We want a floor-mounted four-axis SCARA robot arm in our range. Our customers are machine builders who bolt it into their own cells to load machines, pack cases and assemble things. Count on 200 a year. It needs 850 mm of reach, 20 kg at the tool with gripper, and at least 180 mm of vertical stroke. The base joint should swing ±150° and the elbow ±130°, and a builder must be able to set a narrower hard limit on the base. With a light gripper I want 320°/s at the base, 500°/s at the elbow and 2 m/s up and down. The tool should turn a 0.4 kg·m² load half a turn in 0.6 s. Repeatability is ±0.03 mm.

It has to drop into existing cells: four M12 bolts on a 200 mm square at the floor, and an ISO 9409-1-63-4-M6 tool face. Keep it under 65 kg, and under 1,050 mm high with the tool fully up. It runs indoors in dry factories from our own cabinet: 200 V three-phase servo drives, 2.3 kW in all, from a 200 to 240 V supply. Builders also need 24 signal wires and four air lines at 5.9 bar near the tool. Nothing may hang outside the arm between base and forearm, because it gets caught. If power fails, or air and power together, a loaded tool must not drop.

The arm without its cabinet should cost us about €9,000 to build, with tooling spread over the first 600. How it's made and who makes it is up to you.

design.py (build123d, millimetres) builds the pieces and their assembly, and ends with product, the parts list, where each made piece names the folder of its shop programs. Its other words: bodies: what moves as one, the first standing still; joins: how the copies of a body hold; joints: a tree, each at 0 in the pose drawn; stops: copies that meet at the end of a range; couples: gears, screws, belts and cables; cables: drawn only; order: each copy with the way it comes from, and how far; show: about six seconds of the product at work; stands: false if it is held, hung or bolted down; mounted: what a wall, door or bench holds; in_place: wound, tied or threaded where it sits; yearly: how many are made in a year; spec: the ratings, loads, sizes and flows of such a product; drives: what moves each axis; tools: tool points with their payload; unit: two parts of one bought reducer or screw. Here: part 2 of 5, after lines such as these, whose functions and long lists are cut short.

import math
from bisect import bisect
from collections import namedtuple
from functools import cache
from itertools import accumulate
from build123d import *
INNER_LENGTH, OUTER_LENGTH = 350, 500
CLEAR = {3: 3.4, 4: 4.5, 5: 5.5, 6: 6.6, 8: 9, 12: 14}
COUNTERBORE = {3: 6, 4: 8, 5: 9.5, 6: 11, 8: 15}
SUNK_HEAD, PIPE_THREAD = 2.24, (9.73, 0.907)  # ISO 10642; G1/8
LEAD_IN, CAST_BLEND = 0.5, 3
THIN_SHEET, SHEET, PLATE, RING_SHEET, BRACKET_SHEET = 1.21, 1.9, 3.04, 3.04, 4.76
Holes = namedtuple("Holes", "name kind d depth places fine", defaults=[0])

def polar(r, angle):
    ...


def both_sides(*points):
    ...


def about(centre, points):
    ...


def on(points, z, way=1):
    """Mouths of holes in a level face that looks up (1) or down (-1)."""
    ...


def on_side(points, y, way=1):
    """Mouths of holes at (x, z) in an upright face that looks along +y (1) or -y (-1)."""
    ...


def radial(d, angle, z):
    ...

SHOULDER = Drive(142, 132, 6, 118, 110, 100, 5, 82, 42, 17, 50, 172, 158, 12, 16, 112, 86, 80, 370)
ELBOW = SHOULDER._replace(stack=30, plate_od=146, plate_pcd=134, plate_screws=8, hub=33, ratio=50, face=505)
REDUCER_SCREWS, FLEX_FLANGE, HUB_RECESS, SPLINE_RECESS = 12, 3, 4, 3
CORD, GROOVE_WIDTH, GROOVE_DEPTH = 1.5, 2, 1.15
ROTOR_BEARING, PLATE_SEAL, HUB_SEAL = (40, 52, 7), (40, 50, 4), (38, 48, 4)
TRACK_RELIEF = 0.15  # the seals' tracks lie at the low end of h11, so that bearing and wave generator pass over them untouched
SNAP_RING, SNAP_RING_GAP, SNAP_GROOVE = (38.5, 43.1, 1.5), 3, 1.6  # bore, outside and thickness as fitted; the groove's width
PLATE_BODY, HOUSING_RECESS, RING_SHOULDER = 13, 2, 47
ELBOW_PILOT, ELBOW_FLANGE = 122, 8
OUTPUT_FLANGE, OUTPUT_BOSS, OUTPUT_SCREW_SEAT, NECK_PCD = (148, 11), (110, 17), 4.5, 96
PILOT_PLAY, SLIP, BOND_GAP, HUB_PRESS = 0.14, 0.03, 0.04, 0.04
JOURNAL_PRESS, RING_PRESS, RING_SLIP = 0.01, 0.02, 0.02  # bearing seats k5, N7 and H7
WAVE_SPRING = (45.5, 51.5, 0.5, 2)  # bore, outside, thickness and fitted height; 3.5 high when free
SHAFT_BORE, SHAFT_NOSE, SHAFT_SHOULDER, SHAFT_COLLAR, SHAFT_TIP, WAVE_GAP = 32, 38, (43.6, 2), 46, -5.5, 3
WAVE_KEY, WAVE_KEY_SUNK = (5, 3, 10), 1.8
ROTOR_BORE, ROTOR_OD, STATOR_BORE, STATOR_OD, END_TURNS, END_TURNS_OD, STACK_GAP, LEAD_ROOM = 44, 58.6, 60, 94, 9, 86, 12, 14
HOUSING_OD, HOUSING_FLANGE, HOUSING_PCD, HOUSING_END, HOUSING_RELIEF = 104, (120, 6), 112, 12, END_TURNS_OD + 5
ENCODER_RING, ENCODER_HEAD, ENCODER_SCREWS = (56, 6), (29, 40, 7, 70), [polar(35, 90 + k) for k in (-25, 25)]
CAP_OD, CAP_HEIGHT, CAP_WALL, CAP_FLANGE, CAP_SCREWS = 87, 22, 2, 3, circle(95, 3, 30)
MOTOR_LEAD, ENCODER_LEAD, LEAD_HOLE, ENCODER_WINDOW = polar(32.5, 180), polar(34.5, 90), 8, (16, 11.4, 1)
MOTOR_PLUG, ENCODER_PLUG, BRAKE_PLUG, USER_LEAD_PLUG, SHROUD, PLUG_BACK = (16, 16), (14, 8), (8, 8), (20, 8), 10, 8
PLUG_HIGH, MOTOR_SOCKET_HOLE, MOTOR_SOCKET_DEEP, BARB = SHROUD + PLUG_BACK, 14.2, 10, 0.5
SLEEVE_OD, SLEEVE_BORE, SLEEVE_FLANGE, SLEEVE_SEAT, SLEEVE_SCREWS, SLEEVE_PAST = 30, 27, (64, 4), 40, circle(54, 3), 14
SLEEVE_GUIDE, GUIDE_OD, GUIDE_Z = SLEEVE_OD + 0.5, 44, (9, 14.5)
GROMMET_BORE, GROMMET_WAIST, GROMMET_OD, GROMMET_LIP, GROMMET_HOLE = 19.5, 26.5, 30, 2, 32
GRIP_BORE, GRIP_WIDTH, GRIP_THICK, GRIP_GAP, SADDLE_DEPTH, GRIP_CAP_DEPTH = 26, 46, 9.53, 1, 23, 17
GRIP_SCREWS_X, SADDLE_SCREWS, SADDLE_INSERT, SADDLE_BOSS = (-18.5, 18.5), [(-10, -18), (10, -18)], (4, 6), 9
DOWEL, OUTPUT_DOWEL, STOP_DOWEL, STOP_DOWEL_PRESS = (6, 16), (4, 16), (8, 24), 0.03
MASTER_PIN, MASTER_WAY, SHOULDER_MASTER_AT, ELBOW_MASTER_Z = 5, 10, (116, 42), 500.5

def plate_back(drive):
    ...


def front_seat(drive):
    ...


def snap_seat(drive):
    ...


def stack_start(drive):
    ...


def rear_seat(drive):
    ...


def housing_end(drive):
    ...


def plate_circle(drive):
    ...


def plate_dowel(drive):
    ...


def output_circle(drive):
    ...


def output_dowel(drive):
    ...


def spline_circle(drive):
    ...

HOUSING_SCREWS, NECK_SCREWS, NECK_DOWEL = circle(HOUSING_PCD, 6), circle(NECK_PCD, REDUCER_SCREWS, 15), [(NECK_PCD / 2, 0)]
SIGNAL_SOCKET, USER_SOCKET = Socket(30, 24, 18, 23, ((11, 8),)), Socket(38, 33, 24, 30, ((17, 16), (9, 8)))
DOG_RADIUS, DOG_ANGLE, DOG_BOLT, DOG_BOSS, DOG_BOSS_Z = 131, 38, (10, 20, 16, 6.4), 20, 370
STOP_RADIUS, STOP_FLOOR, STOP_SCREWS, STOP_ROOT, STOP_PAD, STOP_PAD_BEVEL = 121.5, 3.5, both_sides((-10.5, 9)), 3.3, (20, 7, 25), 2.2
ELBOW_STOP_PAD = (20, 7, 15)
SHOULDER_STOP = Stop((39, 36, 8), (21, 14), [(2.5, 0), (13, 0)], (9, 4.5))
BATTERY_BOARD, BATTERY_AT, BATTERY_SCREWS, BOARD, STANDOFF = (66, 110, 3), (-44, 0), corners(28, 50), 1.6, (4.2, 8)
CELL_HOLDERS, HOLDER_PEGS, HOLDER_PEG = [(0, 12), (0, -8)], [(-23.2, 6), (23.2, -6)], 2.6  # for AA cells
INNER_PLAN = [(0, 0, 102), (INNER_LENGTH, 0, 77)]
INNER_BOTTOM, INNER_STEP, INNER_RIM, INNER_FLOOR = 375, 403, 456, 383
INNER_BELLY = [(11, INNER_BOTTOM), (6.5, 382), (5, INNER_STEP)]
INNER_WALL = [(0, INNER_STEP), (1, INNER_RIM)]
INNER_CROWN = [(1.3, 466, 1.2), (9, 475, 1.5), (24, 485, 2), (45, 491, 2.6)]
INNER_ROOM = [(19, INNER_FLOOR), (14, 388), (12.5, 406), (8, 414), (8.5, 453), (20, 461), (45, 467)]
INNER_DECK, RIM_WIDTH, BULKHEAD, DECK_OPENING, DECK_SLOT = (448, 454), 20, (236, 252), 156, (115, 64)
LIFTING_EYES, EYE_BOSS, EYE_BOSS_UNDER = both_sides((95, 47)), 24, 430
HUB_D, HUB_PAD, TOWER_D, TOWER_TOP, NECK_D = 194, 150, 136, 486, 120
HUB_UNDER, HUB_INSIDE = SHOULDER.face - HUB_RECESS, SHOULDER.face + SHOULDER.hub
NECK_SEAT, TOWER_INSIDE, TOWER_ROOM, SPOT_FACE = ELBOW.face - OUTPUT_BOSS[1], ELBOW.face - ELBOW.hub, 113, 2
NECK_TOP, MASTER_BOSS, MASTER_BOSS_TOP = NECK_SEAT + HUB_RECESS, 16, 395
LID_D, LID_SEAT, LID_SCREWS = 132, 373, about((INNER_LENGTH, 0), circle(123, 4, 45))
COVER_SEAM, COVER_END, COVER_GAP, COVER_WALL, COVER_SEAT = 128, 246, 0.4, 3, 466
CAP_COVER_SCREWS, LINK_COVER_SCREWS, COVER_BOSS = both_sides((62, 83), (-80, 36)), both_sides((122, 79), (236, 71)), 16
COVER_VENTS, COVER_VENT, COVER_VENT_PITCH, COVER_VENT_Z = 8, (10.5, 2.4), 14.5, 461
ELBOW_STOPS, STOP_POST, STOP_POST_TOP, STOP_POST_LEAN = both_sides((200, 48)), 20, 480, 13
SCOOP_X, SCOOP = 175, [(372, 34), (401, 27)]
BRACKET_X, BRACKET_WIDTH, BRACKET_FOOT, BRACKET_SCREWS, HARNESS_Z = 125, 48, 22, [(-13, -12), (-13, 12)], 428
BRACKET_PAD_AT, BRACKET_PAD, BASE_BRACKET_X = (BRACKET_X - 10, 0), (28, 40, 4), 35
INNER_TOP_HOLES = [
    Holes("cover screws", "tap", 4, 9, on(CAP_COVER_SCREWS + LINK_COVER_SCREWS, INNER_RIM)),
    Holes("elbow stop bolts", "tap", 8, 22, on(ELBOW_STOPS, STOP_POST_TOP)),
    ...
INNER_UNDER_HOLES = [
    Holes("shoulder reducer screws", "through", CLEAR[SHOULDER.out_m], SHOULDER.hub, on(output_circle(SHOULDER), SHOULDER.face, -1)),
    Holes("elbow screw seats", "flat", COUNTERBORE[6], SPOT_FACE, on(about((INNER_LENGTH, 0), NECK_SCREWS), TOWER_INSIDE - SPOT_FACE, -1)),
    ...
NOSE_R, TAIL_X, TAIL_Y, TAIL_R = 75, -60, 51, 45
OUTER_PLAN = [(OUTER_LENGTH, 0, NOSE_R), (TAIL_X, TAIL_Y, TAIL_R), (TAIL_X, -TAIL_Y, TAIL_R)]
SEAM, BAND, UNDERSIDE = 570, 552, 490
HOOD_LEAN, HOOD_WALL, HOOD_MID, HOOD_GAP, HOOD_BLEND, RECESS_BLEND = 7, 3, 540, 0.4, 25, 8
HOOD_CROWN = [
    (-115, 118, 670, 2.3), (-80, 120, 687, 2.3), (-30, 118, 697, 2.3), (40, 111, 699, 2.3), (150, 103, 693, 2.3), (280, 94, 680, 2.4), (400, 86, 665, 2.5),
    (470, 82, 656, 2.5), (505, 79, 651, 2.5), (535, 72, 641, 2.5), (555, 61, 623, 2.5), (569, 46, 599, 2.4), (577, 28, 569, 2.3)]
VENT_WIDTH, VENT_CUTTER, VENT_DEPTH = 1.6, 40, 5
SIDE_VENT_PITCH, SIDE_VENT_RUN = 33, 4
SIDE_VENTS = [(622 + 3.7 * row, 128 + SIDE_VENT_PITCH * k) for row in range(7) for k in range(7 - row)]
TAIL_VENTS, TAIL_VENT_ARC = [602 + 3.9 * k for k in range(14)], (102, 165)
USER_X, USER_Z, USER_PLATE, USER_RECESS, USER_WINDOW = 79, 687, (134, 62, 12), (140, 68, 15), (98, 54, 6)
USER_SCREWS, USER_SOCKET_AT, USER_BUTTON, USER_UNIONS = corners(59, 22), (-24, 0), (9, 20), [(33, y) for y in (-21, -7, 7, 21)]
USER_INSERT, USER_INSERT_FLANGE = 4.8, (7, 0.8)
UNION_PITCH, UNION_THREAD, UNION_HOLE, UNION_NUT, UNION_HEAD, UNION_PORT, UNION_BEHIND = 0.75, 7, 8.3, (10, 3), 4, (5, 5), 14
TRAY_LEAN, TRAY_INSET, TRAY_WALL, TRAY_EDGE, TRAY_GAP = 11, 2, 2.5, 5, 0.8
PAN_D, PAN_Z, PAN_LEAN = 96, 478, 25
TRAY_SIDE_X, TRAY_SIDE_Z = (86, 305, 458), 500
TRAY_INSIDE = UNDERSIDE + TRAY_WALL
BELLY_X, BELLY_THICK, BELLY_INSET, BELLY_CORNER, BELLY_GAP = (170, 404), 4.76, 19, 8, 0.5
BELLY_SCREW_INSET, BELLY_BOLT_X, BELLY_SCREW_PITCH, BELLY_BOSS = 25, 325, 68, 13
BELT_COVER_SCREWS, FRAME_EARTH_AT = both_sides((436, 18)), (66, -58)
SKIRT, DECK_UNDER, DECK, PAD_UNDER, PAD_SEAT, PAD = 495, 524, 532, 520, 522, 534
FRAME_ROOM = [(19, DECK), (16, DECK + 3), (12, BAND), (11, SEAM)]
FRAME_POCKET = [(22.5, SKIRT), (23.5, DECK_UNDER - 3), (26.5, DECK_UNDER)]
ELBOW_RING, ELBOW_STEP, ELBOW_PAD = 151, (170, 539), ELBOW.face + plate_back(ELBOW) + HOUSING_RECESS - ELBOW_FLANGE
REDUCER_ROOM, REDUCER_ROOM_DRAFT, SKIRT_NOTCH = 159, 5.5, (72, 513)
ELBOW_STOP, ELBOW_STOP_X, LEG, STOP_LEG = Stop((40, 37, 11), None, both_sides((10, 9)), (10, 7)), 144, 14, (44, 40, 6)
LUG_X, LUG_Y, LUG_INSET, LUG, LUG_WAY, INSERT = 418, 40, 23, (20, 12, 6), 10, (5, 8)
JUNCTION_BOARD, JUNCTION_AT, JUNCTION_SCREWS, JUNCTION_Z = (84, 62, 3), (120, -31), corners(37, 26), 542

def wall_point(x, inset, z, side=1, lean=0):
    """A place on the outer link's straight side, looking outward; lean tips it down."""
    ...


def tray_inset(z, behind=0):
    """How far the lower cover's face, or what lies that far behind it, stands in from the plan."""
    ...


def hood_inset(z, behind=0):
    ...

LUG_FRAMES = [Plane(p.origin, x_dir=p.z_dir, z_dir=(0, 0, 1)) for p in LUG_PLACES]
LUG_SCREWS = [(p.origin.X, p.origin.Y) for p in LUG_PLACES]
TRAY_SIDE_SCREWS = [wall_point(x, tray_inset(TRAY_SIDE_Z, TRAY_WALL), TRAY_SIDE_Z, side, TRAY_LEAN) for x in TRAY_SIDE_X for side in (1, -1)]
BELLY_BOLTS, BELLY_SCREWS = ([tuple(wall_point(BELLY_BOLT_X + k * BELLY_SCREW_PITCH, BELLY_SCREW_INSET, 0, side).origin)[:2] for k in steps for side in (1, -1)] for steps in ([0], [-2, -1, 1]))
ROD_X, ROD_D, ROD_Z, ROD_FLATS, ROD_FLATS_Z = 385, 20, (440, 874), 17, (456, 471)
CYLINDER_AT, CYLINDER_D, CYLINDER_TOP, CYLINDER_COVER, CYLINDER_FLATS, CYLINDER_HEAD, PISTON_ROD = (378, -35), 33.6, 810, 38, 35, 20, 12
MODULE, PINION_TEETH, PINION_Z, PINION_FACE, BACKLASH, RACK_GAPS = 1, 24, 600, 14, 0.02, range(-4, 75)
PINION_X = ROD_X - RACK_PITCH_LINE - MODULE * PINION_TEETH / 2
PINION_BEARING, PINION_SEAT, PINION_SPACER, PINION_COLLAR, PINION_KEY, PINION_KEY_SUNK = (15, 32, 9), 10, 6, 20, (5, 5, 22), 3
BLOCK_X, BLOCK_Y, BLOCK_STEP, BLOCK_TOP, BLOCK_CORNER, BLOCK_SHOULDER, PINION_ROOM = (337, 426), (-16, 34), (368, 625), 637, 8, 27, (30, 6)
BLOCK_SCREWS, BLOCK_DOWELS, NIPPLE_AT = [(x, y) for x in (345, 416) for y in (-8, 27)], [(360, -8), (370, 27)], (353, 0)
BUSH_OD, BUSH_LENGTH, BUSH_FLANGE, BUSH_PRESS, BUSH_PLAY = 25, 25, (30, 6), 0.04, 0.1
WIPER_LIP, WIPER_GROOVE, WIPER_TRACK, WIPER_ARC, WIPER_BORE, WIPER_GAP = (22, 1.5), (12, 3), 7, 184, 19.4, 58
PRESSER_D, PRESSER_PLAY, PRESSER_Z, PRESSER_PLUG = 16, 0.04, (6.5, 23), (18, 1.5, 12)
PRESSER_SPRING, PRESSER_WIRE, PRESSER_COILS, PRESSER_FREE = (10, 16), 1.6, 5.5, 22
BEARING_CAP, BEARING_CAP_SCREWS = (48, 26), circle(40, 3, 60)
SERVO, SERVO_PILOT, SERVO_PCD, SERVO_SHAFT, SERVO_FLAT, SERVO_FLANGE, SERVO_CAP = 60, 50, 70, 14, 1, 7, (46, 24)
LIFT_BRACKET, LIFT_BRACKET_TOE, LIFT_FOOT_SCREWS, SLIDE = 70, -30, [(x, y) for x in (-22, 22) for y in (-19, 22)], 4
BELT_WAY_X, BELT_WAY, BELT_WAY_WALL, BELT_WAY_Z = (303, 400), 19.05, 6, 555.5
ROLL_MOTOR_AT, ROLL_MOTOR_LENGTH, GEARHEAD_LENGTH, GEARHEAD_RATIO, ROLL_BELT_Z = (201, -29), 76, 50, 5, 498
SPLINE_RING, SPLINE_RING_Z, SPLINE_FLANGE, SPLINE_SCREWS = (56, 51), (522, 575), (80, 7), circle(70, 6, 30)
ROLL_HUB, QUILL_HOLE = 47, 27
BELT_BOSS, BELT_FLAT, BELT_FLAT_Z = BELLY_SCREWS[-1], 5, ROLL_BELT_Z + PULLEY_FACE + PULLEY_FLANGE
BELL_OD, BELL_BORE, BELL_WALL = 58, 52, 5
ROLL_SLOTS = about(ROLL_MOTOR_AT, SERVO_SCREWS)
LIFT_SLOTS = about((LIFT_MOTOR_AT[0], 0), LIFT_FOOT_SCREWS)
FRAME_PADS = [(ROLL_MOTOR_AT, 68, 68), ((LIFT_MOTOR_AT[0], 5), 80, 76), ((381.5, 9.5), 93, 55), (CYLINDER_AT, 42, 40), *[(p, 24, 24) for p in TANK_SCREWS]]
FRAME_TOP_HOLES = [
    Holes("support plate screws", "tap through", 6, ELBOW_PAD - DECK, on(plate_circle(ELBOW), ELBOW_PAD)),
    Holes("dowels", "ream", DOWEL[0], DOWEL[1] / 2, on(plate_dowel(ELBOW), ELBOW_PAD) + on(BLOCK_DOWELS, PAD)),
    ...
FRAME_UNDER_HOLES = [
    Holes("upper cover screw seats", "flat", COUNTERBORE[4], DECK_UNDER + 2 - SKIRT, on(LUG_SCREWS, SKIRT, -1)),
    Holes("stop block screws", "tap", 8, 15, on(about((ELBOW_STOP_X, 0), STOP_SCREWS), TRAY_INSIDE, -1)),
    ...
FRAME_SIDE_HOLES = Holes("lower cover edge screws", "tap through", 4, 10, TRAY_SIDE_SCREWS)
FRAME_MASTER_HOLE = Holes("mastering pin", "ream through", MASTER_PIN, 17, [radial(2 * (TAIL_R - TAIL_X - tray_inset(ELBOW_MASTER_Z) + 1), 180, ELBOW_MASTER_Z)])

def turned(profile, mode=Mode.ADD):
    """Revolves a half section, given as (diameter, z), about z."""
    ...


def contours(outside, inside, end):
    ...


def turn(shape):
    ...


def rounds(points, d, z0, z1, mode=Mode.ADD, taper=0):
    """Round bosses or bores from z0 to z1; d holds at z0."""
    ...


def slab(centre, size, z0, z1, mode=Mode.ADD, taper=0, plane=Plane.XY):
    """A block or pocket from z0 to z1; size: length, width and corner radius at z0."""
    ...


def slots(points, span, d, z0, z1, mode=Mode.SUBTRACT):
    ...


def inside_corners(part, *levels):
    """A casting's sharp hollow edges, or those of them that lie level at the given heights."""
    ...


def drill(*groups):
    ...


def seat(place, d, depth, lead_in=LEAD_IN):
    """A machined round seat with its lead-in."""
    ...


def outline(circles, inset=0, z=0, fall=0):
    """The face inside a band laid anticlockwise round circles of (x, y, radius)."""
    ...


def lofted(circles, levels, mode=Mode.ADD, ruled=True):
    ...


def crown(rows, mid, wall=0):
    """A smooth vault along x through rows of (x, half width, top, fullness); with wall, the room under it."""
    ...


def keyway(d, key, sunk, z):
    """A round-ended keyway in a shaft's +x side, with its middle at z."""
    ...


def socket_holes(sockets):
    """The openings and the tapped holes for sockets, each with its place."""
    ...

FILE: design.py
def stop_holes(stop):
    high = stop.size[2]
    return [Holes("screws", "through", CLEAR[8], high, on(STOP_SCREWS, high)), Holes("screw heads", "flat", COUNTERBORE[8], high - STOP_FLOOR, on(STOP_SCREWS, high)),
            Holes("dowels", "ream through", STOP_DOWEL[0] + SLIP, high, on(stop.dowels, high))]


def stop_plan(stop):
    wide, long, _ = stop.size
    with BuildSketch() as plan:
        Rectangle(wide, long)
        if stop.tongue:
            reach, across = stop.tongue
            with Locations(*both_sides((wide / 2, (across + long) / 2))):
                RectangleRounded(2 * reach, long, STOP_ROOT, mode=Mode.SUBTRACT)
        fillet([v for v in plan.vertices() if abs(v.X) > wide / 2 - 0.01 or abs(v.Y) > long / 2 - 0.01], 1)
    return plan.sketch


def stop_block(stop):
    plan = stop_plan(stop)
    with BuildPart() as block:
        extrude(plan, stop.size[2])
        drill(*stop_holes(stop))
    return block.part


def pad_places(stop):
    across = stop.tongue[1] if stop.tongue else stop.size[1]
    return [place for side in (1, -1) for place in on_side([stop.pad], side * across / 2, side)]


def make_stop_block():
    return stop_block(SHOULDER_STOP)


def make_elbow_stop_block():
    return stop_block(ELBOW_STOP)


def make_stop_pad(size=STOP_PAD):
    with BuildPart() as pad:
        slab((0, 0), size[:2], 0, size[2])
        chamfer(pad.faces().sort_by(Axis.Z)[0].edges().filter_by(Axis.Y), STOP_PAD_BEVEL)
    return pad.part


def make_elbow_stop_pad():
    return make_stop_pad(ELBOW_STOP_PAD)


def circuit_board(size, screws, holders=()):
    with BuildPart() as board:
        slab((0, 0), size, 0, BOARD)
        rounds(screws, 3.2, 0, BOARD, Mode.SUBTRACT)
        for centre in holders:
            rounds(about(centre, HOLDER_PEGS), HOLDER_PEG, 0, BOARD, Mode.SUBTRACT)
    return board.part


def make_battery_board():
    return circuit_board(BATTERY_BOARD, BATTERY_SCREWS, CELL_HOLDERS)


def make_junction_board():
    return circuit_board(JUNCTION_BOARD, JUNCTION_SCREWS)


# ---------------------------------------------------------------- shoulder and elbow drives


def ring_groove(centre, bore, z, way):
    """A face groove for an O-ring of that bore, in a face that looks along way."""
    with BuildSketch(Plane.XY.offset(z)) as section:
        with Locations(centre):
            Circle((bore + CORD + GROOVE_WIDTH) / 2)
            Circle((bore + CORD - GROOVE_WIDTH) / 2, mode=Mode.SUBTRACT)
    extrude(section.sketch, -way * GROOVE_DEPTH, mode=Mode.SUBTRACT)


def plate_shape(drive):
    front, back = drive.width - SPLINE_RECESS, plate_back(drive) + HOUSING_RECESS
    outside = [(drive.plate_od - PILOT_PLAY, front)] if drive is SHOULDER else [(ELBOW_PILOT - PILOT_PLAY, front), (drive.plate_od, back - ELBOW_FLANGE)]
    inside = [(drive.spline_od + SLIP, front), (PLATE_SEAL[1], drive.width), (RING_SHOULDER, drive.width + PLATE_SEAL[2]), (ROTOR_BEARING[1] + BOND_GAP, front_seat(drive)), (HOUSING_FLANGE[0], plate_back(drive))]
    return contours(outside, inside, back)


def plate_holes(drive):
    back, thick = plate_back(drive), PLATE_BODY + SPLINE_RECESS + HOUSING_RECESS if drive is SHOULDER else ELBOW_FLANGE
    return [
        Holes("circular spline screws", "through", CLEAR[drive.spline_m], PLATE_BODY, on(spline_circle(drive), back)),
        Holes("their heads", "flat", COUNTERBORE[drive.spline_m], drive.spline_m + 0.5, on(spline_circle(drive), back)),
        Holes("motor housing screws", "tap", 4, 7.5, on(HOUSING_SCREWS, back)),
        Holes("mounting screws", "through", CLEAR[6], thick, on(plate_circle(drive), back + HOUSING_RECESS)),
        Holes("dowel clearance", "through", DOWEL[0] + 0.1, thick, on(plate_dowel(drive), back + HOUSING_RECESS)),
    ]


def support_plate(drive):
    with BuildPart() as plate:
        turn(plate_shape(drive))
        ring_groove((0, 0), drive.spline_ring, drive.width, -1)
        drill(*plate_holes(drive))
    return plate.part


def make_shoulder_plate():
    return support_plate(SHOULDER)


def make_elbow_plate():
    return support_plate(ELBOW)


OUTPUT_FLANGE_SHAPE = contours([(OUTPUT_BOSS[0] - PILOT_PLAY, -OUTPUT_BOSS[1]), (OUTPUT_FLANGE[0], -OUTPUT_FLANGE[1])], [(SLEEVE_SEAT, -OUTPUT_BOSS[1]), (HUB_SEAL[1], -HUB_SEAL[2]), (ELBOW.od, 0)], HUB_RECESS)
OUTPUT_UNDER_HOLES = [
    Holes("reducer screws", "through", CLEAR[ELBOW.out_m], OUTPUT_FLANGE[1], on(output_circle(ELBOW), -OUTPUT_FLANGE[1], -1)),
    Holes("their heads", "flat", COUNTERBORE[ELBOW.out_m], OUTPUT_FLANGE[1] - OUTPUT_SCREW_SEAT, on(output_circle(ELBOW), -OUTPUT_FLANGE[1], -1)),
    Holes("neck screws", "tap", 6, 10.5, on(NECK_SCREWS, -OUTPUT_BOSS[1], -1)),
    Holes("neck dowel", "ream", OUTPUT_DOWEL[0] + SLIP, OUTPUT_DOWEL[1] / 2 + 1, on(NECK_DOWEL, -OUTPUT_BOSS[1], -1)),
]
OUTPUT_TOP_HOLE = Holes("reducer dowel", "ream", OUTPUT_DOWEL[0], OUTPUT_DOWEL[1] / 2, on(output_dowel(ELBOW), 0))
OUTPUT_MASTER_HOLE = Holes("mastering pin", "ream", MASTER_PIN, 10, [radial(OUTPUT_FLANGE[0], 180, ELBOW_MASTER_Z - ELBOW.face)])


def make_elbow_output_flange():
    with BuildPart() as flange:
        turn(OUTPUT_FLANGE_SHAPE)
        ring_groove((0, 0), ELBOW.out_ring, 0, 1)
        drill(*OUTPUT_UNDER_HOLES, OUTPUT_TOP_HOLE, OUTPUT_MASTER_HOLE)
    return flange.part


def housing_shape(drive):
    start, rear = plate_back(drive), rear_seat(drive)
    inside = [(STATOR_OD + 2 * BOND_GAP, start), (HOUSING_RELIEF, stack_start(drive) + drive.stack), (ROTOR_BEARING[1] + RING_SLIP, rear), (RING_SHOULDER, rear + ROTOR_BEARING[2] + WAVE_SPRING[3])]
    return contours([(HOUSING_FLANGE[0] - SLIP, start), (HOUSING_OD, start + HOUSING_FLANGE[1])], inside, housing_end(drive))


def housing_holes(drive):
    end = housing_end(drive)
    return [
        Holes("encoder head screws", "tap through", 3, HOUSING_END, on(ENCODER_SCREWS, end)),
        Holes("encoder cover screws", "tap", 3, 6, on(CAP_SCREWS, end)),
        Holes("motor lead", "through", LEAD_HOLE, HOUSING_END, on([MOTOR_LEAD], end)),
        Holes("flange screws", "through", CLEAR[4], HOUSING_FLANGE[1], on(HOUSING_SCREWS, plate_back(drive), -1)),
    ]


def motor_housing(drive):
    with BuildPart() as housing:
        turn(housing_shape(drive))
        drill(*housing_holes(drive))
    return housing.part


def make_shoulder_housing():
    return motor_housing(SHOULDER)


def make_elbow_housing():
    return motor_housing(ELBOW)


def key_middle(drive):
    return drive.width - WAVE_GAP - 0.5 - WAVE_KEY[2] / 2


def shaft_shape(drive):
    journal, end = ROTOR_BEARING[0] + JOURNAL_PRESS, housing_end(drive)
    outside = [(HUB_SEAL[0] - TRACK_RELIEF, SHAFT_TIP), (SHAFT_NOSE, drive.width - drive.spline_w), (PLATE_SEAL[0] - TRACK_RELIEF, drive.width - WAVE_GAP), (journal, front_seat(drive) - 1),
               (SHAFT_SHOULDER[0], plate_back(drive)), (SHAFT_COLLAR, plate_back(drive) + SHAFT_SHOULDER[1]), (ROTOR_BORE - BOND_GAP, stack_start(drive)), (journal, rear_seat(drive)), (SHAFT_NOSE, end + 1)]
    return contours(outside, [(SHAFT_BORE, SHAFT_TIP)], end + 1 + ENCODER_RING[1])


def rotor_shaft(drive):
    with BuildPart() as shaft:
        turn(shaft_shape(drive))
        near, far = snap_seat(drive), snap_seat(drive) + SNAP_GROOVE
        turned([(SNAP_RING[0], near), (SNAP_RING[1], near), (SNAP_RING[1], far), (SNAP_RING[0], far)], Mode.SUBTRACT)
        keyway(SHAFT_NOSE, WAVE_KEY, WAVE_KEY_SUNK, key_middle(drive))
    return shaft.part


def make_shoulder_shaft():
    return rotor_shaft(SHOULDER)


def make_elbow_shaft():
    return rotor_shaft(ELBOW)


def sleeve_shape(drive):
    start = -drive.hub - SLEEVE_FLANGE[1]
    return contours([(SLEEVE_FLANGE[0], start), (SLEEVE_SEAT - 0.1, -drive.hub), (SLEEVE_OD, SHAFT_TIP - 1.5)], [(SLEEVE_BORE, start)], housing_end(drive) + SLEEVE_PAST)


def sleeve_holes(drive):
    return Holes("screws", "through", CLEAR[4], SLEEVE_FLANGE[1], on(SLEEVE_SCREWS, -drive.hub - SLEEVE_FLANGE[1], -1))


def cable_sleeve(drive):
    with BuildPart() as sleeve:
        turn(sleeve_shape(drive))
        drill(sleeve_holes(drive))
    return sleeve.part


def make_shoulder_sleeve():
    return cable_sleeve(SHOULDER)


def make_elbow_sleeve():
    return cable_sleeve(ELBOW)


def make_encoder_cover():
    """Its hub guides the free end of the cable sleeve, which so stays clear of the motor's shaft; at the elbow its top carries a harness clamp."""
    with BuildPart() as cover:
        inside, top, (low, high) = CAP_OD - 2 * CAP_WALL, CAP_HEIGHT - CAP_WALL, GUIDE_Z
        guide = [(GUIDE_OD - 2 * CAP_WALL, top), (GUIDE_OD - 2 * CAP_WALL, high), (SLEEVE_GUIDE, high), (SLEEVE_GUIDE, low + 1), (SLEEVE_GUIDE + 2, low), (GUIDE_OD, low), (GUIDE_OD, top)]
        turned([(inside, 0), (HOUSING_OD, 0), (HOUSING_OD, CAP_FLANGE), (CAP_OD, CAP_FLANGE), (CAP_OD, top), (inside, CAP_HEIGHT), (GROMMET_HOLE, CAP_HEIGHT), (GROMMET_HOLE, top), *guide, (inside - 2, top), (inside, top - 1)])
        rounds(SADDLE_SCREWS, SADDLE_BOSS, low + 2, top)
        rounds(SADDLE_SCREWS, SADDLE_INSERT[0], CAP_HEIGHT - SADDLE_INSERT[1] - 1.5, CAP_HEIGHT, Mode.SUBTRACT)
        rounds(CAP_SCREWS, CLEAR[3], 0, CAP_FLANGE, Mode.SUBTRACT)
        slab(MOTOR_LEAD, (MOTOR_SOCKET_HOLE, MOTOR_SOCKET_HOLE), top, CAP_HEIGHT, Mode.SUBTRACT)
        slab((0, ENCODER_LEAD[1] - 1), ENCODER_WINDOW, top, CAP_HEIGHT, Mode.SUBTRACT)
    return cover.part


def inner_ring_holes(drive):
    return Holes("circular spline screws", "tap through", drive.spline_m, 2.6 * drive.spline_m, on(spline_circle(drive), drive.width - drive.spline_w))


def outer_ring_holes(drive):
    return Holes("link screws", "tap through", drive.out_m, drive.width - drive.spline_w - 1 - FLEX_FLANGE, on(output_circle(drive), FLEX_FLANGE, -1))


def race(drive, gap):
    """The crossed-roller track, as a vee between the bearing's rings."""
    middle = (FLEX_FLANGE + drive.width - drive.spline_w) / 2
    return [(drive.race + gap, middle - 3), (drive.race + gap - 5, middle), (drive.race + gap, middle + 3)]


def make_output_inner_ring(drive):
    start, end = FLEX_FLANGE + 1, drive.width - drive.spline_w
    with BuildPart() as ring:
        turned([(drive.teeth_d + 3, start), (drive.race, start), *race(drive, 0), (drive.race, end), (drive.teeth_d + 3, end)])
        drill(inner_ring_holes(drive))
    return ring.part


def make_output_outer_ring(drive):
    end = drive.width - drive.spline_w - 1
    with BuildPart() as ring:
        turned([(drive.od - PILOT_PLAY, end), (drive.od - PILOT_PLAY, FLEX_FLANGE), (drive.race + 0.1, FLEX_FLANGE), *race(drive, 0.1), (drive.race + 0.1, end)])
        drill(outer_ring_holes(drive))
        rounds(output_dowel(drive), OUTPUT_DOWEL[0] + SLIP, FLEX_FLANGE, OUTPUT_DOWEL[1] / 2 + 1, Mode.SUBTRACT)
    return ring.part


def make_flexspline(drive):
    cup, end = drive.teeth_d - 0.1, drive.width - 2
    with BuildPart() as spline:
        turned([(cup - 1.5, 0), (drive.od - PILOT_PLAY, 0), (drive.od - PILOT_PLAY, FLEX_FLANGE), (cup, FLEX_FLANGE), (cup, end), (cup - 1.5, end)])
        rounds(output_circle(drive), CLEAR[drive.out_m], 0, FLEX_FLANGE, Mode.SUBTRACT)
        rounds(output_dowel(drive), OUTPUT_DOWEL[0] + SLIP, 0, FLEX_FLANGE, Mode.SUBTRACT)
    return spline.part


def make_circular_spline(drive):
    start = drive.width - drive.spline_w
    with BuildPart() as spline:
        turn(contours([(drive.spline_od, start)], [(drive.teeth_d, start)], drive.width))
        rounds(spline_circle(drive), CLEAR[drive.spline_m], start, drive.width, Mode.SUBTRACT)
    return spline.part


def make_wave_generator(drive):
    start, end = drive.width - drive.spline_w, drive.width - WAVE_GAP
    with BuildPart() as wave:
        turn(contours([(drive.teeth_d - 1.7, start)], [(SHAFT_NOSE - HUB_PRESS, start)], end))
        slab((SHAFT_NOSE / 2 - WAVE_KEY_SUNK + 0.1, 0), (2 * WAVE_KEY[1], WAVE_KEY[0]), start, end, Mode.SUBTRACT)
    return wave.part


def make_stator(drive):
    start, end = stack_start(drive), stack_start(drive) + drive.stack
    coil, bore = END_TURNS_OD, STATOR_BORE + 3
    with BuildPart() as stator:
        turned([(bore, start - END_TURNS), (coil, start - END_TURNS), (coil, start), (STATOR_OD, start), (STATOR_OD, end - LEAD_IN), (STATOR_OD - 2 * LEAD_IN, end), (coil, end), (coil, end + END_TURNS),
                (bore, end + END_TURNS), (bore, end), (STATOR_BORE, end), (STATOR_BORE, start), (bore, start)])
    return stator.part


ENCODER_SOCKET = Pos(*ENCODER_LEAD, ENCODER_HEAD[2]) * Rot(0, 0, 180)
MOTOR_SOCKET = Pos(*MOTOR_LEAD, CAP_HEIGHT) * Rot(0, 0, 90)


def make_encoder_head():
    inner, outer, high, arc = ENCODER_HEAD
    socket = shroud(ENCODER_PLUG)
    with BuildPart() as head:
        with BuildSketch(Plane.XZ.rotated((0, 0, 90 - arc / 2))):
            with Locations((inner, 0)):
                Rectangle(outer - inner, high, align=Align.MIN)
        revolve(axis=Axis.Z, revolution_arc=arc)
        rounds(ENCODER_SCREWS, CLEAR[3], 0, high, Mode.SUBTRACT)
        add(ENCODER_SOCKET * socket)
    return head.part


# ---------------------------------------------------------------- inner link


@cache
def inner_crown(wall=0):
    """The crowned top of the inner link, from its rim up; with wall, the room under it."""
    levels = [(inset + wall * f, z - wall * g, fall) for (inset, z, fall), f, g in zip(INNER_CROWN, (1, 0.7, 0.4, 0), (0.4, 0.75, 0.95, 1))]
    with BuildPart() as top:
        lofted(INNER_PLAN, [(INNER_WALL[1][0] + wall, INNER_RIM - wall), levels[0]])
        lofted(INNER_PLAN, levels, ruled=False)
    return top.part

@cache
def inner_outside():
    elbow = [(INNER_LENGTH, 0)]
    with BuildPart() as link:
        add(inner_crown())
        split(bisect_by=Plane.YZ.offset(COVER_END))
        lofted(INNER_PLAN, INNER_WALL)
        lofted(INNER_PLAN, INNER_BELLY)
        for side in (1, -1):
            for z, r in SCOOP:
                with BuildSketch(Plane.XY.offset(z)):
                    with Locations((SCOOP_X, side * 112)):
                        Circle(r)
            loft(mode=Mode.SUBTRACT)
        rounds([(0, 0)], HUB_D + 1.4, INNER_STEP, HUB_UNDER, taper=1.1)
        rounds([polar(DOG_RADIUS, DOG_ANGLE)], DOG_BOSS + 1, INNER_BOTTOM + 14, DOG_BOSS_Z, taper=1.5)
        rounds(elbow, TOWER_D + 1, INNER_RIM, TOWER_TOP, taper=1.5)
        rounds(elbow, NECK_D, TOWER_TOP, NECK_TOP, taper=2)
        rounds(elbow, LID_D + 0.5, INNER_BOTTOM + 3, LID_SEAT, taper=2)
        fillet(inside_corners(link.part, INNER_STEP, TOWER_TOP), CAST_BLEND)
    return link.part


@cache
def stop_posts(stock=0):
    """Cones on the deck, each stronger than the stop bolt in it."""
    root = STOP_POST + 2 * (STOP_POST_TOP - INNER_DECK[1]) * math.tan(math.radians(STOP_POST_LEAN))
    with BuildPart() as posts:
        rounds(ELBOW_STOPS, root, INNER_DECK[1], STOP_POST_TOP + stock, taper=STOP_POST_LEAN)
    return posts.part


@cache
def inner_room(stock=0):
    """The cored inside and the room over the deck, open under the elbow, less the bosses; stock is left on what is machined later."""
    (under, deck), above = INNER_DECK, NECK_TOP + 5
    with BuildPart() as box:
        lofted(INNER_PLAN, INNER_ROOM)
        slab((0, 0), (2 * BULKHEAD[1], 2 * BULKHEAD[1]), under, above, Mode.SUBTRACT)
        fillet([e for e in box.edges().filter_by_position(Axis.Z, under - 0.01, under + 0.01) if e.bounding_box().size.Z < 0.01 and e.center().X < BULKHEAD[1] - 1], CAST_BLEND)
    with BuildPart() as room:
        lofted(INNER_PLAN, [(RIM_WIDTH, deck), (RIM_WIDTH, above)])
        split(bisect_by=Plane.YZ.offset(BULKHEAD[0]), keep=Keep.BOTTOM)
        rounds([(0, 0)], DECK_OPENING, under, deck)
        slots([(DECK_SLOT[0] / 2, 0)], *DECK_SLOT, under, deck, Mode.ADD)
        add(box.part)
        rounds([(INNER_LENGTH, 0)], TOWER_ROOM, LID_SEAT - 10, TOWER_INSIDE - SPOT_FACE)
        rounds([(0, 0)], HUB_PAD, INNER_BOTTOM, HUB_INSIDE + stock, Mode.SUBTRACT)
        slab(BRACKET_PAD_AT, BRACKET_PAD, INNER_BOTTOM, HUB_INSIDE + stock, Mode.SUBTRACT)
        rounds(LIFTING_EYES, EYE_BOSS, EYE_BOSS_UNDER, INNER_RIM + stock, Mode.SUBTRACT)
        rounds(CAP_COVER_SCREWS + LINK_COVER_SCREWS, COVER_BOSS, INNER_BOTTOM, INNER_RIM + stock, Mode.SUBTRACT)
        rounds([polar(DOG_RADIUS, DOG_ANGLE)], DOG_BOSS, INNER_BOTTOM, INNER_BOTTOM + 28, Mode.SUBTRACT)
        rounds([SHOULDER_MASTER_AT], MASTER_BOSS, INNER_BOTTOM, MASTER_BOSS_TOP, Mode.SUBTRACT)
        for x, y in ELBOW_STOPS:
            slab((x, y + math.copysign(20, y)), (7, 40), INNER_BOTTOM, under, Mode.SUBTRACT)
        add(stop_posts(stock), mode=Mode.SUBTRACT)
    return room.part


# Turned seats under the shoulder and on the elbow's neck: name, mouth, diameter, depth
HUB_FACE, NECK_FACE = on([(0, 0)], SHOULDER.face, -1)[0], on([(INNER_LENGTH, 0)], NECK_SEAT)[0]
HUB_SEATS = [("reducer pilot", HUB_FACE.offset(HUB_RECESS), SHOULDER.od, HUB_RECESS), ("seal seat", HUB_FACE, HUB_SEAL[1], HUB_SEAL[2]), ("sleeve bore", HUB_FACE.offset(-HUB_SEAL[2]), SLEEVE_SEAT, SHOULDER.hub - HUB_SEAL[2])]
NECK_SEATS = [("flange pilot", NECK_FACE.offset(HUB_RECESS), OUTPUT_BOSS[0], HUB_RECESS), ("sleeve bore", NECK_FACE, SLEEVE_SEAT, NECK_SEAT - TOWER_INSIDE)]


def make_inner_link():
    with BuildPart() as link:
        add(inner_outside())
        add(stop_posts())
        add(inner_room(), mode=Mode.SUBTRACT)
        for _, place, d, depth in HUB_SEATS + NECK_SEATS:
            seat(place, d, depth)
        ring_groove((0, 0), SHOULDER.out_ring, SHOULDER.face, -1)
        rounds([(INNER_LENGTH, 0)], SLEEVE_FLANGE[0] + 4, TOWER_INSIDE - SPOT_FACE, TOWER_INSIDE, Mode.SUBTRACT)
        drill(*INNER_TOP_HOLES, *INNER_UNDER_HOLES)
    return link.part


def link_cover(screws, region):
    """A part of the inner link's crown as a shell, with sunk screw seats."""
    with BuildPart() as hollow:
        add(inner_crown(COVER_WALL))
        rounds(screws, COVER_BOSS - 2, INNER_RIM - COVER_WALL, NECK_TOP, Mode.SUBTRACT)
    with BuildPart() as cover:
        add(inner_crown())
        add(hollow.part, mode=Mode.SUBTRACT)
        extrude(Pos(0, 0, INNER_STEP) * region, NECK_TOP - INNER_STEP, mode=Mode.INTERSECT)
        rounds(screws, CLEAR[4], INNER_RIM, COVER_SEAT, Mode.SUBTRACT)
        rounds(screws, COUNTERBORE[4] + 1, COVER_SEAT, NECK_TOP, Mode.SUBTRACT)
    return cover.part


def vent_places():
    """Vents in the shoulder cover's skirt: along each straight side and on round the end."""
    radius = INNER_PLAN[0][2]
    turn_at = math.degrees(math.acos((radius - INNER_PLAN[1][2]) / INNER_LENGTH))
    runs = [40 - COVER_VENT_PITCH * k for k in range(COVER_VENTS)]
    return [Rot(0, 0, side * (turn_at - math.degrees(min(run, 0) / radius))) * Pos(radius - 3, -side * max(run, 0), COVER_VENT_Z) for run in runs for side in (1, -1)]


def make_shoulder_cover():
    with BuildSketch() as region:
        Circle(COVER_SEAM - COVER_GAP / 2)
    with BuildPart() as cover:
        add(link_cover(CAP_COVER_SCREWS, region.sketch))
        with Locations(*vent_places()):
            Box(2 * COVER_WALL, *COVER_VENT, mode=Mode.SUBTRACT)
    return cover.part


def make_link_cover():
    with BuildSketch() as region:
        Rectangle(COVER_END - COVER_GAP, 2 * COVER_SEAM, align=(Align.MIN, Align.CENTER))
        Circle(COVER_SEAM + COVER_GAP / 2, mode=Mode.SUBTRACT)
        with Locations(*ELBOW_STOPS):
            Circle(STOP_POST / 2 + 2.5, mode=Mode.SUBTRACT)
    return link_cover(LINK_COVER_SCREWS, region.sketch)


def make_elbow_lid():
    with BuildPart() as lid:
        rounds([(0, 0)], LID_D, 0, THIN_SHEET)
        rounds(about((-INNER_LENGTH, 0), LID_SCREWS), CLEAR[3], 0, THIN_SHEET, Mode.SUBTRACT)
    return lid.part


def angle_section(toe, back, top, thick):
    """An L of bent sheet in x and z: its foot runs from x = toe to the upright, whose outer face is at x = back."""
    with BuildSketch(Plane.XZ) as section:
        Polygon((toe, 0), (back, 0), (back, top), (back - thick, top), (back - thick, thick), (toe, thick), align=None)
        fillet(section.vertices().sort_by_distance((back - thick, thick, 0))[0], thick)
        fillet(section.vertices().sort_by_distance((back, 0, 0))[0], 2 * thick)
    return section.sketch


BRACKET_EYE = HARNESS_Z - HUB_INSIDE
BRACKET_GRIP = Plane((SHEET / 2, 0, BRACKET_EYE), x_dir=(0, 1, 0), z_dir=(1, 0, 0))
BRACKET_TAPS = Holes("saddle screws", "tap through", 3, SHEET, [BRACKET_GRIP.shift_origin(BRACKET_GRIP.from_local_coords(p)) for p in SADDLE_SCREWS])


def make_harness_bracket():
    with BuildPart() as bracket:
        extrude(angle_section(-BRACKET_FOOT, SHEET / 2, BRACKET_EYE, SHEET), BRACKET_WIDTH / 2, both=True)
        rounds(BRACKET_SCREWS, CLEAR[3], 0, SHEET, Mode.SUBTRACT)
        drill(Holes("notch", "through", GROMMET_HOLE, SHEET, [BRACKET_GRIP]), BRACKET_TAPS)
    return bracket.part


SADDLE_HOLES = Holes("clamp screws", "tap", 4, 14, on_side([(x, GRIP_THICK / 2) for x in GRIP_SCREWS_X], -GRIP_GAP / 2))
SADDLE_FOOT_HOLES = Holes("saddle screws", "through", CLEAR[3], GRIP_THICK, on(SADDLE_SCREWS, GRIP_THICK))
GRIP_CAP_HOLES = Holes("clamp screws", "through", CLEAR[4], GRIP_CAP_DEPTH, on_side([(x, GRIP_THICK / 2) for x in GRIP_SCREWS_X], GRIP_CAP_DEPTH))


def clamp_half(depth, side):
    """The harness runs along z; the saddle lies on its -y side, the cap on its +y side."""
    slab((0, side * (depth + GRIP_GAP / 2) / 2), (GRIP_WIDTH, depth - GRIP_GAP / 2, 1.5), 0, GRIP_THICK)
    rounds([(0, 0)], GRIP_BORE, 0, GRIP_THICK, Mode.SUBTRACT)


def make_clamp_saddle():
    with BuildPart() as saddle:
        clamp_half(SADDLE_DEPTH, -1)
        drill(SADDLE_HOLES, SADDLE_FOOT_HOLES)
    return saddle.part


def make_clamp_cap():
    with BuildPart() as cap:
        clamp_half(GRIP_CAP_DEPTH, 1)
        drill(GRIP_CAP_HOLES)
    return cap.part


# ---------------------------------------------------------------- outer link


@cache
def frame_outside():
    behind = TRAY_WALL + TRAY_GAP
    with BuildPart() as frame:
        extrude(outline(OUTER_PLAN, 0, SEAM), BAND - SEAM, taper=1.5)
        extrude(outline(OUTER_PLAN, tray_inset(BAND, behind), BAND), SKIRT - BAND, taper=TRAY_LEAN)
        # Strips that the lower cover's edge screws draw it against
        for x in TRAY_SIDE_X:
            for side in (1, -1):
                for z in (SKIRT, BAND):
                    edge = wall_point(x, tray_inset(z, TRAY_WALL) + 2, z, side)
                    with BuildSketch(Plane(edge.origin, x_dir=edge.x_dir, z_dir=(0, 0, 1))):
                        Rectangle(14 + 4 * (z == BAND), 4)
                loft()
    return frame.part


@cache
def frame_room(stock=0):
    """The room over the deck, less pads and bosses; stock is left on what is machined later."""
    with BuildPart() as room:
        lofted(OUTER_PLAN, [*FRAME_ROOM, (FRAME_ROOM[-1][0] - 0.3, SEAM + 10)])
        for centre, *size in FRAME_PADS:
            slab(centre, (*size, 5), DECK - 1, PAD + stock, Mode.SUBTRACT, 3)
        rounds([(0, 0)], ELBOW_RING, DECK - 1, ELBOW_PAD + stock, Mode.SUBTRACT, 2)
        rounds([(0, 0)], ELBOW_STEP[0], DECK - 1, ELBOW_STEP[1], Mode.SUBTRACT, 3)
        # Webs from the elbow's ring to the tail and to both walls
        slab((TAIL_X, 0), (2 * TAIL_R, 2 * LUG_Y), DECK - 1, ELBOW_STEP[1], Mode.SUBTRACT)
        slab((0, 0), (SKIRT_NOTCH[0], 2 * (TAIL_Y + TAIL_R)), DECK - 1, ELBOW_PAD - 3, Mode.SUBTRACT, 3)
        rounds([(OUTER_LENGTH, 0)], SPLINE_FLANGE[0] + 4, DECK - 1, PAD + stock, Mode.SUBTRACT, 3)
        rounds(about(JUNCTION_AT, JUNCTION_SCREWS), 8, DECK - 1, JUNCTION_Z + stock, Mode.SUBTRACT, 2)
        rounds([FRAME_EARTH_AT], 11, DECK - 1, JUNCTION_Z + stock, Mode.SUBTRACT, 2)
        for frame in LUG_FRAMES:
            slab((7, 0), (29, 15, 7), DECK - 1 - SEAM, 0, Mode.SUBTRACT, 2, frame)
    return room.part


@cache
def frame_pocket():
    """The room for the roll belt and the elbow's reducer under the deck, less pads and bosses."""
    with BuildPart() as pocket:
        lofted(OUTER_PLAN, [(FRAME_POCKET[0][0] - 0.35, SKIRT - 10), *FRAME_POCKET[1:]])
        for centre, *size in FRAME_PADS:
            slab(centre, (*size, 5), DECK_UNDER + 1, PAD_UNDER, Mode.SUBTRACT, 3)
        rounds([(OUTER_LENGTH, 0)], SPLINE_FLANGE[0] + 4, DECK_UNDER + 1, PAD_UNDER, Mode.SUBTRACT, 3)
        slab((TAIL_X, 0), (2 * TAIL_R, MASTER_BOSS + 4), DECK_UNDER + 1, SKIRT - 10, Mode.SUBTRACT, 3)
        rounds([(0, 0)], REDUCER_ROOM, SKIRT - 10, DECK, taper=REDUCER_ROOM_DRAFT)
        slab((0, 0), (SKIRT_NOTCH[0], 2 * (TAIL_Y + TAIL_R)), SKIRT - 10, SKIRT_NOTCH[1], taper=5)
    return pocket.part


@cache
def frame_legs(stock=0):
    """Bosses under the deck for the elbow's stop block, the belly plate and the belt cover."""
    with BuildPart() as legs:
        slab((ELBOW_STOP_X, 0), STOP_LEG, DECK_UNDER + 1, TRAY_INSIDE - stock, taper=2)
        rounds(BELT_COVER_SCREWS, LEG, DECK_UNDER + 1, TRAY_INSIDE - stock, taper=2)
        rounds(BELLY_BOLTS + BELLY_SCREWS, BELLY_BOSS, DECK_UNDER + 1, TRAY_INSIDE - stock, taper=1.5)
    return legs.part


# Bores through the deck: name, centre, diameter, and the heights of both ends
FRAME_SEATS = [("elbow plate pilot", (0, 0), ELBOW_PILOT, ELBOW_PAD, DECK), ("ball spline seat", (OUTER_LENGTH, 0), SPLINE_RING[0], PAD, PAD_UNDER), ("rack rod passage", (ROD_X, 0), BUSH_FLANGE[0] + 2, PAD, PAD_UNDER)]
BELT_WAY_ENDS = [wall_point(x, BELT_WAY_WALL + BELT_WAY / 2, BELT_WAY_Z).origin for x in BELT_WAY_X]
FRAME_SLOTS = [([ROLL_MOTOR_AT], SERVO_PILOT + 0.4), (ROLL_SLOTS, CLEAR[5]), (LIFT_SLOTS, CLEAR[4])]


def make_outer_frame():
    with BuildPart() as frame:
        add(frame_outside())
        add(frame_room(), mode=Mode.SUBTRACT)
        add(frame_pocket(), mode=Mode.SUBTRACT)
        add(frame_legs())
        for _, centre, d, top, under in FRAME_SEATS:
            seat(on([centre], top)[0], d, top - under)
        with BuildSketch(Plane.XY.offset(BELT_WAY_Z)):
            SlotArc(Edge.make_line(*[(end.X, end.Y) for end in BELT_WAY_ENDS]), BELT_WAY)
        extrude(amount=SEAM - BELT_WAY_Z, dir=(0, 0, 1), mode=Mode.SUBTRACT)
        slab((BELT_BOSS[0], BELT_BOSS[1] + BELT_FLAT + BELLY_BOSS / 2), (BELLY_BOSS, BELLY_BOSS), TRAY_INSIDE, BELT_FLAT_Z, Mode.SUBTRACT)
        for points, d in FRAME_SLOTS:
            slots(points, SLIDE, d, PAD_UNDER, PAD)
        drill(*FRAME_TOP_HOLES, *FRAME_UNDER_HOLES, FRAME_SIDE_HOLES, FRAME_MASTER_HOLE)
    return frame.part


@cache
def hood_body(wall=0, below=0):
    """The upper cover's outside as a solid; with wall, its inside. below runs it on under the seam."""
    with BuildPart() as hood:
        extrude(outline(OUTER_PLAN, hood_inset(SEAM - below, wall), SEAM - below), 140 + below, taper=HOOD_LEAN)
        add(crown(HOOD_CROWN, HOOD_MID, wall), mode=Mode.INTERSECT)
        vault = lambda: hood.faces().filter_by(GeomType.BSPLINE).sort_by(SortBy.AREA)[-1]
        fillet(vault().outer_wire().edges(), HOOD_BLEND - wall)
        grow = 2 * wall * math.tan(math.radians(22.5))
        slab((USER_X, 0), (USER_RECESS[0] + grow, USER_RECESS[1] + grow, USER_RECESS[2] + grow / 2), USER_Z - wall, USER_Z + 16, Mode.SUBTRACT, -45)
        fillet(vault().inner_wires()[0].edges(), RECESS_BLEND - wall)
    return hood.part


def vent_paths():
    """For each vent: the height of its lower edge, and the middle line of the saw that cuts it, as two points or three on an arc."""
    paths = []
    for side in (1, -1):
        for z, x in SIDE_VENTS:
            inset = hood_inset(z) + VENT_DEPTH - VENT_CUTTER / 2
            paths.append((z, [tuple(wall_point(x + end * SIDE_VENT_RUN / 2, inset, z, side).origin)[:2] for end in (-1, 1)]))
        for z in TAIL_VENTS:
            r = TAIL_R - hood_inset(z) - VENT_DEPTH + VENT_CUTTER / 2
            paths.append((z, about((TAIL_X, side * TAIL_Y), [polar(r, side * a) for a in (TAIL_VENT_ARC[0], sum(TAIL_VENT_ARC) / 2, TAIL_VENT_ARC[1])])))
    return paths


HOOD_OPENINGS = [("quill", (OUTER_LENGTH, 0), BELL_OD + 4), ("rack rod", (ROD_X, 0), 24), ("cylinder", CYLINDER_AT, CYLINDER_COVER + 3)]
HOOD_HOLES = Holes("inserts for the user plate", "through", USER_INSERT, HOOD_WALL, on(about((USER_X, 0), USER_SCREWS), USER_Z))


def make_upper_cover():
    vents = []
    for z, path in vent_paths():
        with BuildSketch(Plane.XY.offset(z)) as vent:
            SlotArc(Edge.make_three_point_arc(*path) if len(path) > 2 else Edge.make_line(*path), VENT_CUTTER)
        vents += vent.sketch.faces()
    with BuildPart() as cover:
        add(hood_body(0, -HOOD_GAP))
        add(hood_body(HOOD_WALL, 2), mode=Mode.SUBTRACT)
        for _, centre, d in HOOD_OPENINGS:
            rounds([centre], d, SEAM + 50, USER_Z, Mode.SUBTRACT)
        slab((USER_X, 0), USER_WINDOW, USER_Z - 2 * HOOD_WALL, USER_Z, Mode.SUBTRACT)
        drill(HOOD_HOLES)
        extrude(vents, VENT_WIDTH, dir=(0, 0, 1), mode=Mode.SUBTRACT)
    return cover.part


@cache
def tray_body(wall=0, above=0):
    """The lower cover's outside as a solid; with wall, its inside. above runs it on past its rim."""
    top = BAND - TRAY_GAP + above
    with BuildPart() as tray:
        extrude(outline(OUTER_PLAN, tray_inset(top, wall), top), UNDERSIDE + wall - top, taper=TRAY_LEAN)
        fillet(tray.faces().sort_by(Axis.Z)[0].edges(), TRAY_EDGE - wall)
    return tray.part


TRAY_NECK = NECK_D + 4
TRAY_HOLES = Holes("ways to the upper cover's screws", "through", LUG_WAY, TRAY_WALL, on(LUG_SCREWS[:2], UNDERSIDE, -1))
TRAY_WINDOW_X, TRAY_WINDOW = ELBOW_STOP_X + 3, (ELBOW_STOP.size[0] + 12, ELBOW_STOP.size[1] + 2 * ELBOW_STOP_PAD[2] + 4, 4)
TRAY_SIDE_HOLES = Holes("edge screws", "through", CLEAR[4], TRAY_WALL + 0.5, [p.offset(TRAY_WALL) for p in TRAY_SIDE_SCREWS])
TRAY_MASTER_HOLE = Holes("way for the mastering pin", "through", MASTER_PIN + 2, 2 * TRAY_WALL, FRAME_MASTER_HOLE.places)


def belly_outline(start, end=OUTER_LENGTH + NOSE_R, grow=0):
    """The plan of the link's underside between two values of x, grown all round."""
    with BuildSketch() as plan:
        add(outline(OUTER_PLAN, BELLY_INSET - grow))
        with Locations(((start + end) / 2, 0)):
            Rectangle(end - start + 2 * grow, 4 * NOSE_R, mode=Mode.INTERSECT)
        fillet([v for v in plan.vertices() if min(abs(v.X - start + grow), abs(v.X - end - grow)) < 0.1], BELLY_CORNER + grow)
    return plan.sketch.face()


def make_lower_cover():
    opening = belly_outline(BELLY_X[0], grow=BELLY_GAP)
    with BuildPart() as cover:
        add(tray_body())
        add(tray_body(TRAY_WALL, 2), mode=Mode.SUBTRACT)
        rounds([(0, 0)], TRAY_NECK, UNDERSIDE, SKIRT, Mode.SUBTRACT)
        extrude(Pos(0, 0, UNDERSIDE) * opening, SKIRT - UNDERSIDE, dir=(0, 0, 1), mode=Mode.SUBTRACT)
        slab((TRAY_WINDOW_X, 0), TRAY_WINDOW, UNDERSIDE, SKIRT, Mode.SUBTRACT)
        drill(TRAY_HOLES, TRAY_SIDE_HOLES, TRAY_MASTER_HOLE)
    return cover.part


@cache
def belt_pan(wall=0):
    """The dish under the roll pulley as a solid; with wall, its inside."""
    with BuildPart() as pan:
        rounds([(OUTER_LENGTH, 0)], PAN_D - 2 * wall * math.tan(math.radians(45 - PAN_LEAN / 2)), UNDERSIDE + wall, PAN_Z + wall, taper=PAN_LEAN)
        fillet(pan.faces().sort_by(Axis.Z)[0].edges(), TRAY_EDGE - wall)
    return pan.part


BELT_COVER_X, BELT_COVER_BORE = BELLY_X[1] + BELLY_GAP, ROLL_HUB + 4
BELT_COVER_HOLES = [Holes("screws", "through", CLEAR[4], TRAY_WALL, on(BELT_COVER_SCREWS, UNDERSIDE, -1)), TRAY_HOLES._replace(places=on(LUG_SCREWS[2:], UNDERSIDE, -1))]
BELLY_OPENINGS = [([(ROD_X, 0)], ROD_D + 4), ([CYLINDER_AT], 20), (BELLY_BOLTS, CLEAR[5])]
BELLY_HOLES = [Holes("screws", "through", CLEAR[5], BELLY_THICK, on(BELLY_SCREWS, 0, -1)), Holes("countersinks", "sink", 5 * SUNK_HEAD, 0, on(BELLY_SCREWS, 0, -1))]


def make_belt_cover():
    """It lies flush in the lower cover; with the belly plate it slides down the rods, which lays open the roll belt and the screws that tension both belts."""
    plan = belly_outline(BELT_COVER_X)
    with BuildPart() as cover:
        extrude(Pos(0, 0, UNDERSIDE) * plan, TRAY_WALL, dir=(0, 0, 1))
        add(belt_pan())
        add(belt_pan(TRAY_WALL), mode=Mode.SUBTRACT)
        rounds([(OUTER_LENGTH, 0)], BELT_COVER_BORE, PAN_Z, SKIRT, Mode.SUBTRACT)
        drill(*BELT_COVER_HOLES)
    return cover.part


def make_belly_plate():
    plan = belly_outline(*BELLY_X)
    with BuildPart() as plate:
        extrude(plan, BELLY_THICK, dir=(0, 0, 1))
        for points, d in BELLY_OPENINGS:
            rounds(points, d, 0, BELLY_THICK, Mode.SUBTRACT)
        drill(*BELLY_HOLES)
    return plate.part


def make_cover_lug():
    wide, high, behind = LUG
    reach = lambda z: LUG_INSET - hood_inset(SEAM + z, HOOD_WALL) - 0.05
    with BuildPart() as lug:
        with BuildSketch(Plane.XZ):
            Polygon((-behind, 0), (reach(0), 0), (reach(2 * high), 2 * high), (reach(2 * high) - 3, 2 * high), (behind, high), (-behind, high), align=None)
        extrude(amount=wide / 2, both=True)
        rounds([(0, 0)], INSERT[0], 0, high, Mode.SUBTRACT)
    return lug.part


USER_CUTS = [(USER_SCREWS, CLEAR[3]), ([*USER_UNIONS, USER_BUTTON], UNION_HOLE), *socket_holes({USER_SOCKET: USER_SOCKET_AT})[0]]
USER_TAPS = [socket_holes({USER_SOCKET: USER_SOCKET_AT})[1]]


def make_user_plate():
    with BuildPart() as plate:
        slab((0, 0), USER_PLATE, 0, PLATE)
        for points, d in USER_CUTS:
            rounds(points, d, 0, PLATE, Mode.SUBTRACT)
        drill(*USER_TAPS)
    return plate.part


# ---------------------------------------------------------------- lift and roll drives

BLOCK_OUTLINE = [(BLOCK_X[0], PAD), (BLOCK_X[1], PAD), (BLOCK_X[1], BLOCK_TOP), (BLOCK_STEP[0], BLOCK_TOP), BLOCK_STEP, (BLOCK_X[0], BLOCK_STEP[1])]
BLOCK_CAP_HOLES = Holes("bearing cap screws", "tap", 3, 7, on_side(about((PINION_X, PINION_Z), BEARING_CAP_SCREWS), BLOCK_Y[1]))
BLOCK_FOOT_HOLES = [Holes("screws", "tap", 6, 15, on(BLOCK_SCREWS, PAD, -1)), Holes("dowel clearance", "blind", DOWEL[0] + 0.1, DOWEL[1] / 2 + 1, on(BLOCK_DOWELS, PAD, -1))]
PRESSER_MOUTH = Plane((BLOCK_X[1], 0, PINION_Z), x_dir=(0, 0, 1), z_dir=(1, 0, 0))
PRESSER_HOLES = [Holes("presser", "ream through", PRESSER_D, BLOCK_X[1] - ROD_X - PRESSER_D / 2, [PRESSER_MOUTH]), Holes("presser's plug", "tap", PRESSER_PLUG[0], PRESSER_PLUG[2] + 2.5, [PRESSER_MOUTH], PRESSER_PLUG[1])]
NIPPLE_HOLE = Holes("grease nipple", "tap through", 6, BLOCK_STEP[1] - PINION_Z - 5, on([NIPPLE_AT], BLOCK_STEP[1]))


def block_section():
    with BuildSketch() as section:
        Polygon(*BLOCK_OUTLINE, align=None)
        fillet([section.vertices().sort_by_distance((*BLOCK_OUTLINE[k], 0))[0] for k in (4, 5)], BLOCK_CORNER + 2)
    return section.sketch

def make_rack_housing():
    """The rack's teeth pass out through the bushes, so it holds no grease fill: the mesh gets a thin film of tacky open-gear grease through the nipple."""
    centre = [(PINION_X, PINION_Z)]
    with BuildPart() as housing:
        extrude(Plane.XZ.offset(-BLOCK_Y[1]) * block_section(), BLOCK_Y[1] - BLOCK_Y[0])
        seat(on_side(centre, BLOCK_Y[1])[0], PINION_BEARING[1] - RING_PRESS, BLOCK_Y[1] - PINION_SEAT)
        seat(on_side(centre, BLOCK_Y[0], -1)[0], PINION_ROOM[0], PINION_FACE / 2 + 1 - BLOCK_Y[0])
        drill(Holes("pinion collar", "through", BLOCK_SHOULDER, PINION_SEAT, on_side(centre, PINION_SEAT)))
        seat(on([(ROD_X, 0)], BLOCK_TOP)[0], BUSH_OD, BLOCK_TOP - PAD)
        seat(on([(ROD_X, 0)], PAD, -1)[0], BUSH_OD, 1)
        drill(BLOCK_CAP_HOLES, *BLOCK_FOOT_HOLES, *PRESSER_HOLES, NIPPLE_HOLE)
    return housing.part


WIPER_Z = WIPER_LIP[1] - BUSH_FLANGE[1]
BUSH_SHAPE = contours([(BUSH_FLANGE[0], -BUSH_FLANGE[1]), (BUSH_OD + BUSH_PRESS, 0)], [(WIPER_LIP[0], -BUSH_FLANGE[1]), (ROD_D, WIPER_Z + 1)], BUSH_LENGTH)
PRESSER_SHAPE = contours([(PRESSER_D - PRESSER_PLAY, PRESSER_Z[0])], [], PRESSER_Z[1])
PRESSER_SEAT = BLOCK_X[1] - ROD_X - PRESSER_PLUG[2] - PRESSER_SPRING[1]
PRESSER_POCKET = Holes("spring", "flat", PRESSER_SPRING[0] + 0.5, PRESSER_Z[1] - PRESSER_SEAT, on([(0, 0)], PRESSER_Z[1]))
INNER_SPACER_SHAPE = contours([(PINION_COLLAR, 0)], [(PINION_BEARING[0] + 0.1, 0)], PINION_SPACER)
OUTER_SPACER_SHAPE = contours([(PINION_BEARING[1] - 0.1, 0)], [(BLOCK_SHOULDER, 0)], PINION_SPACER)
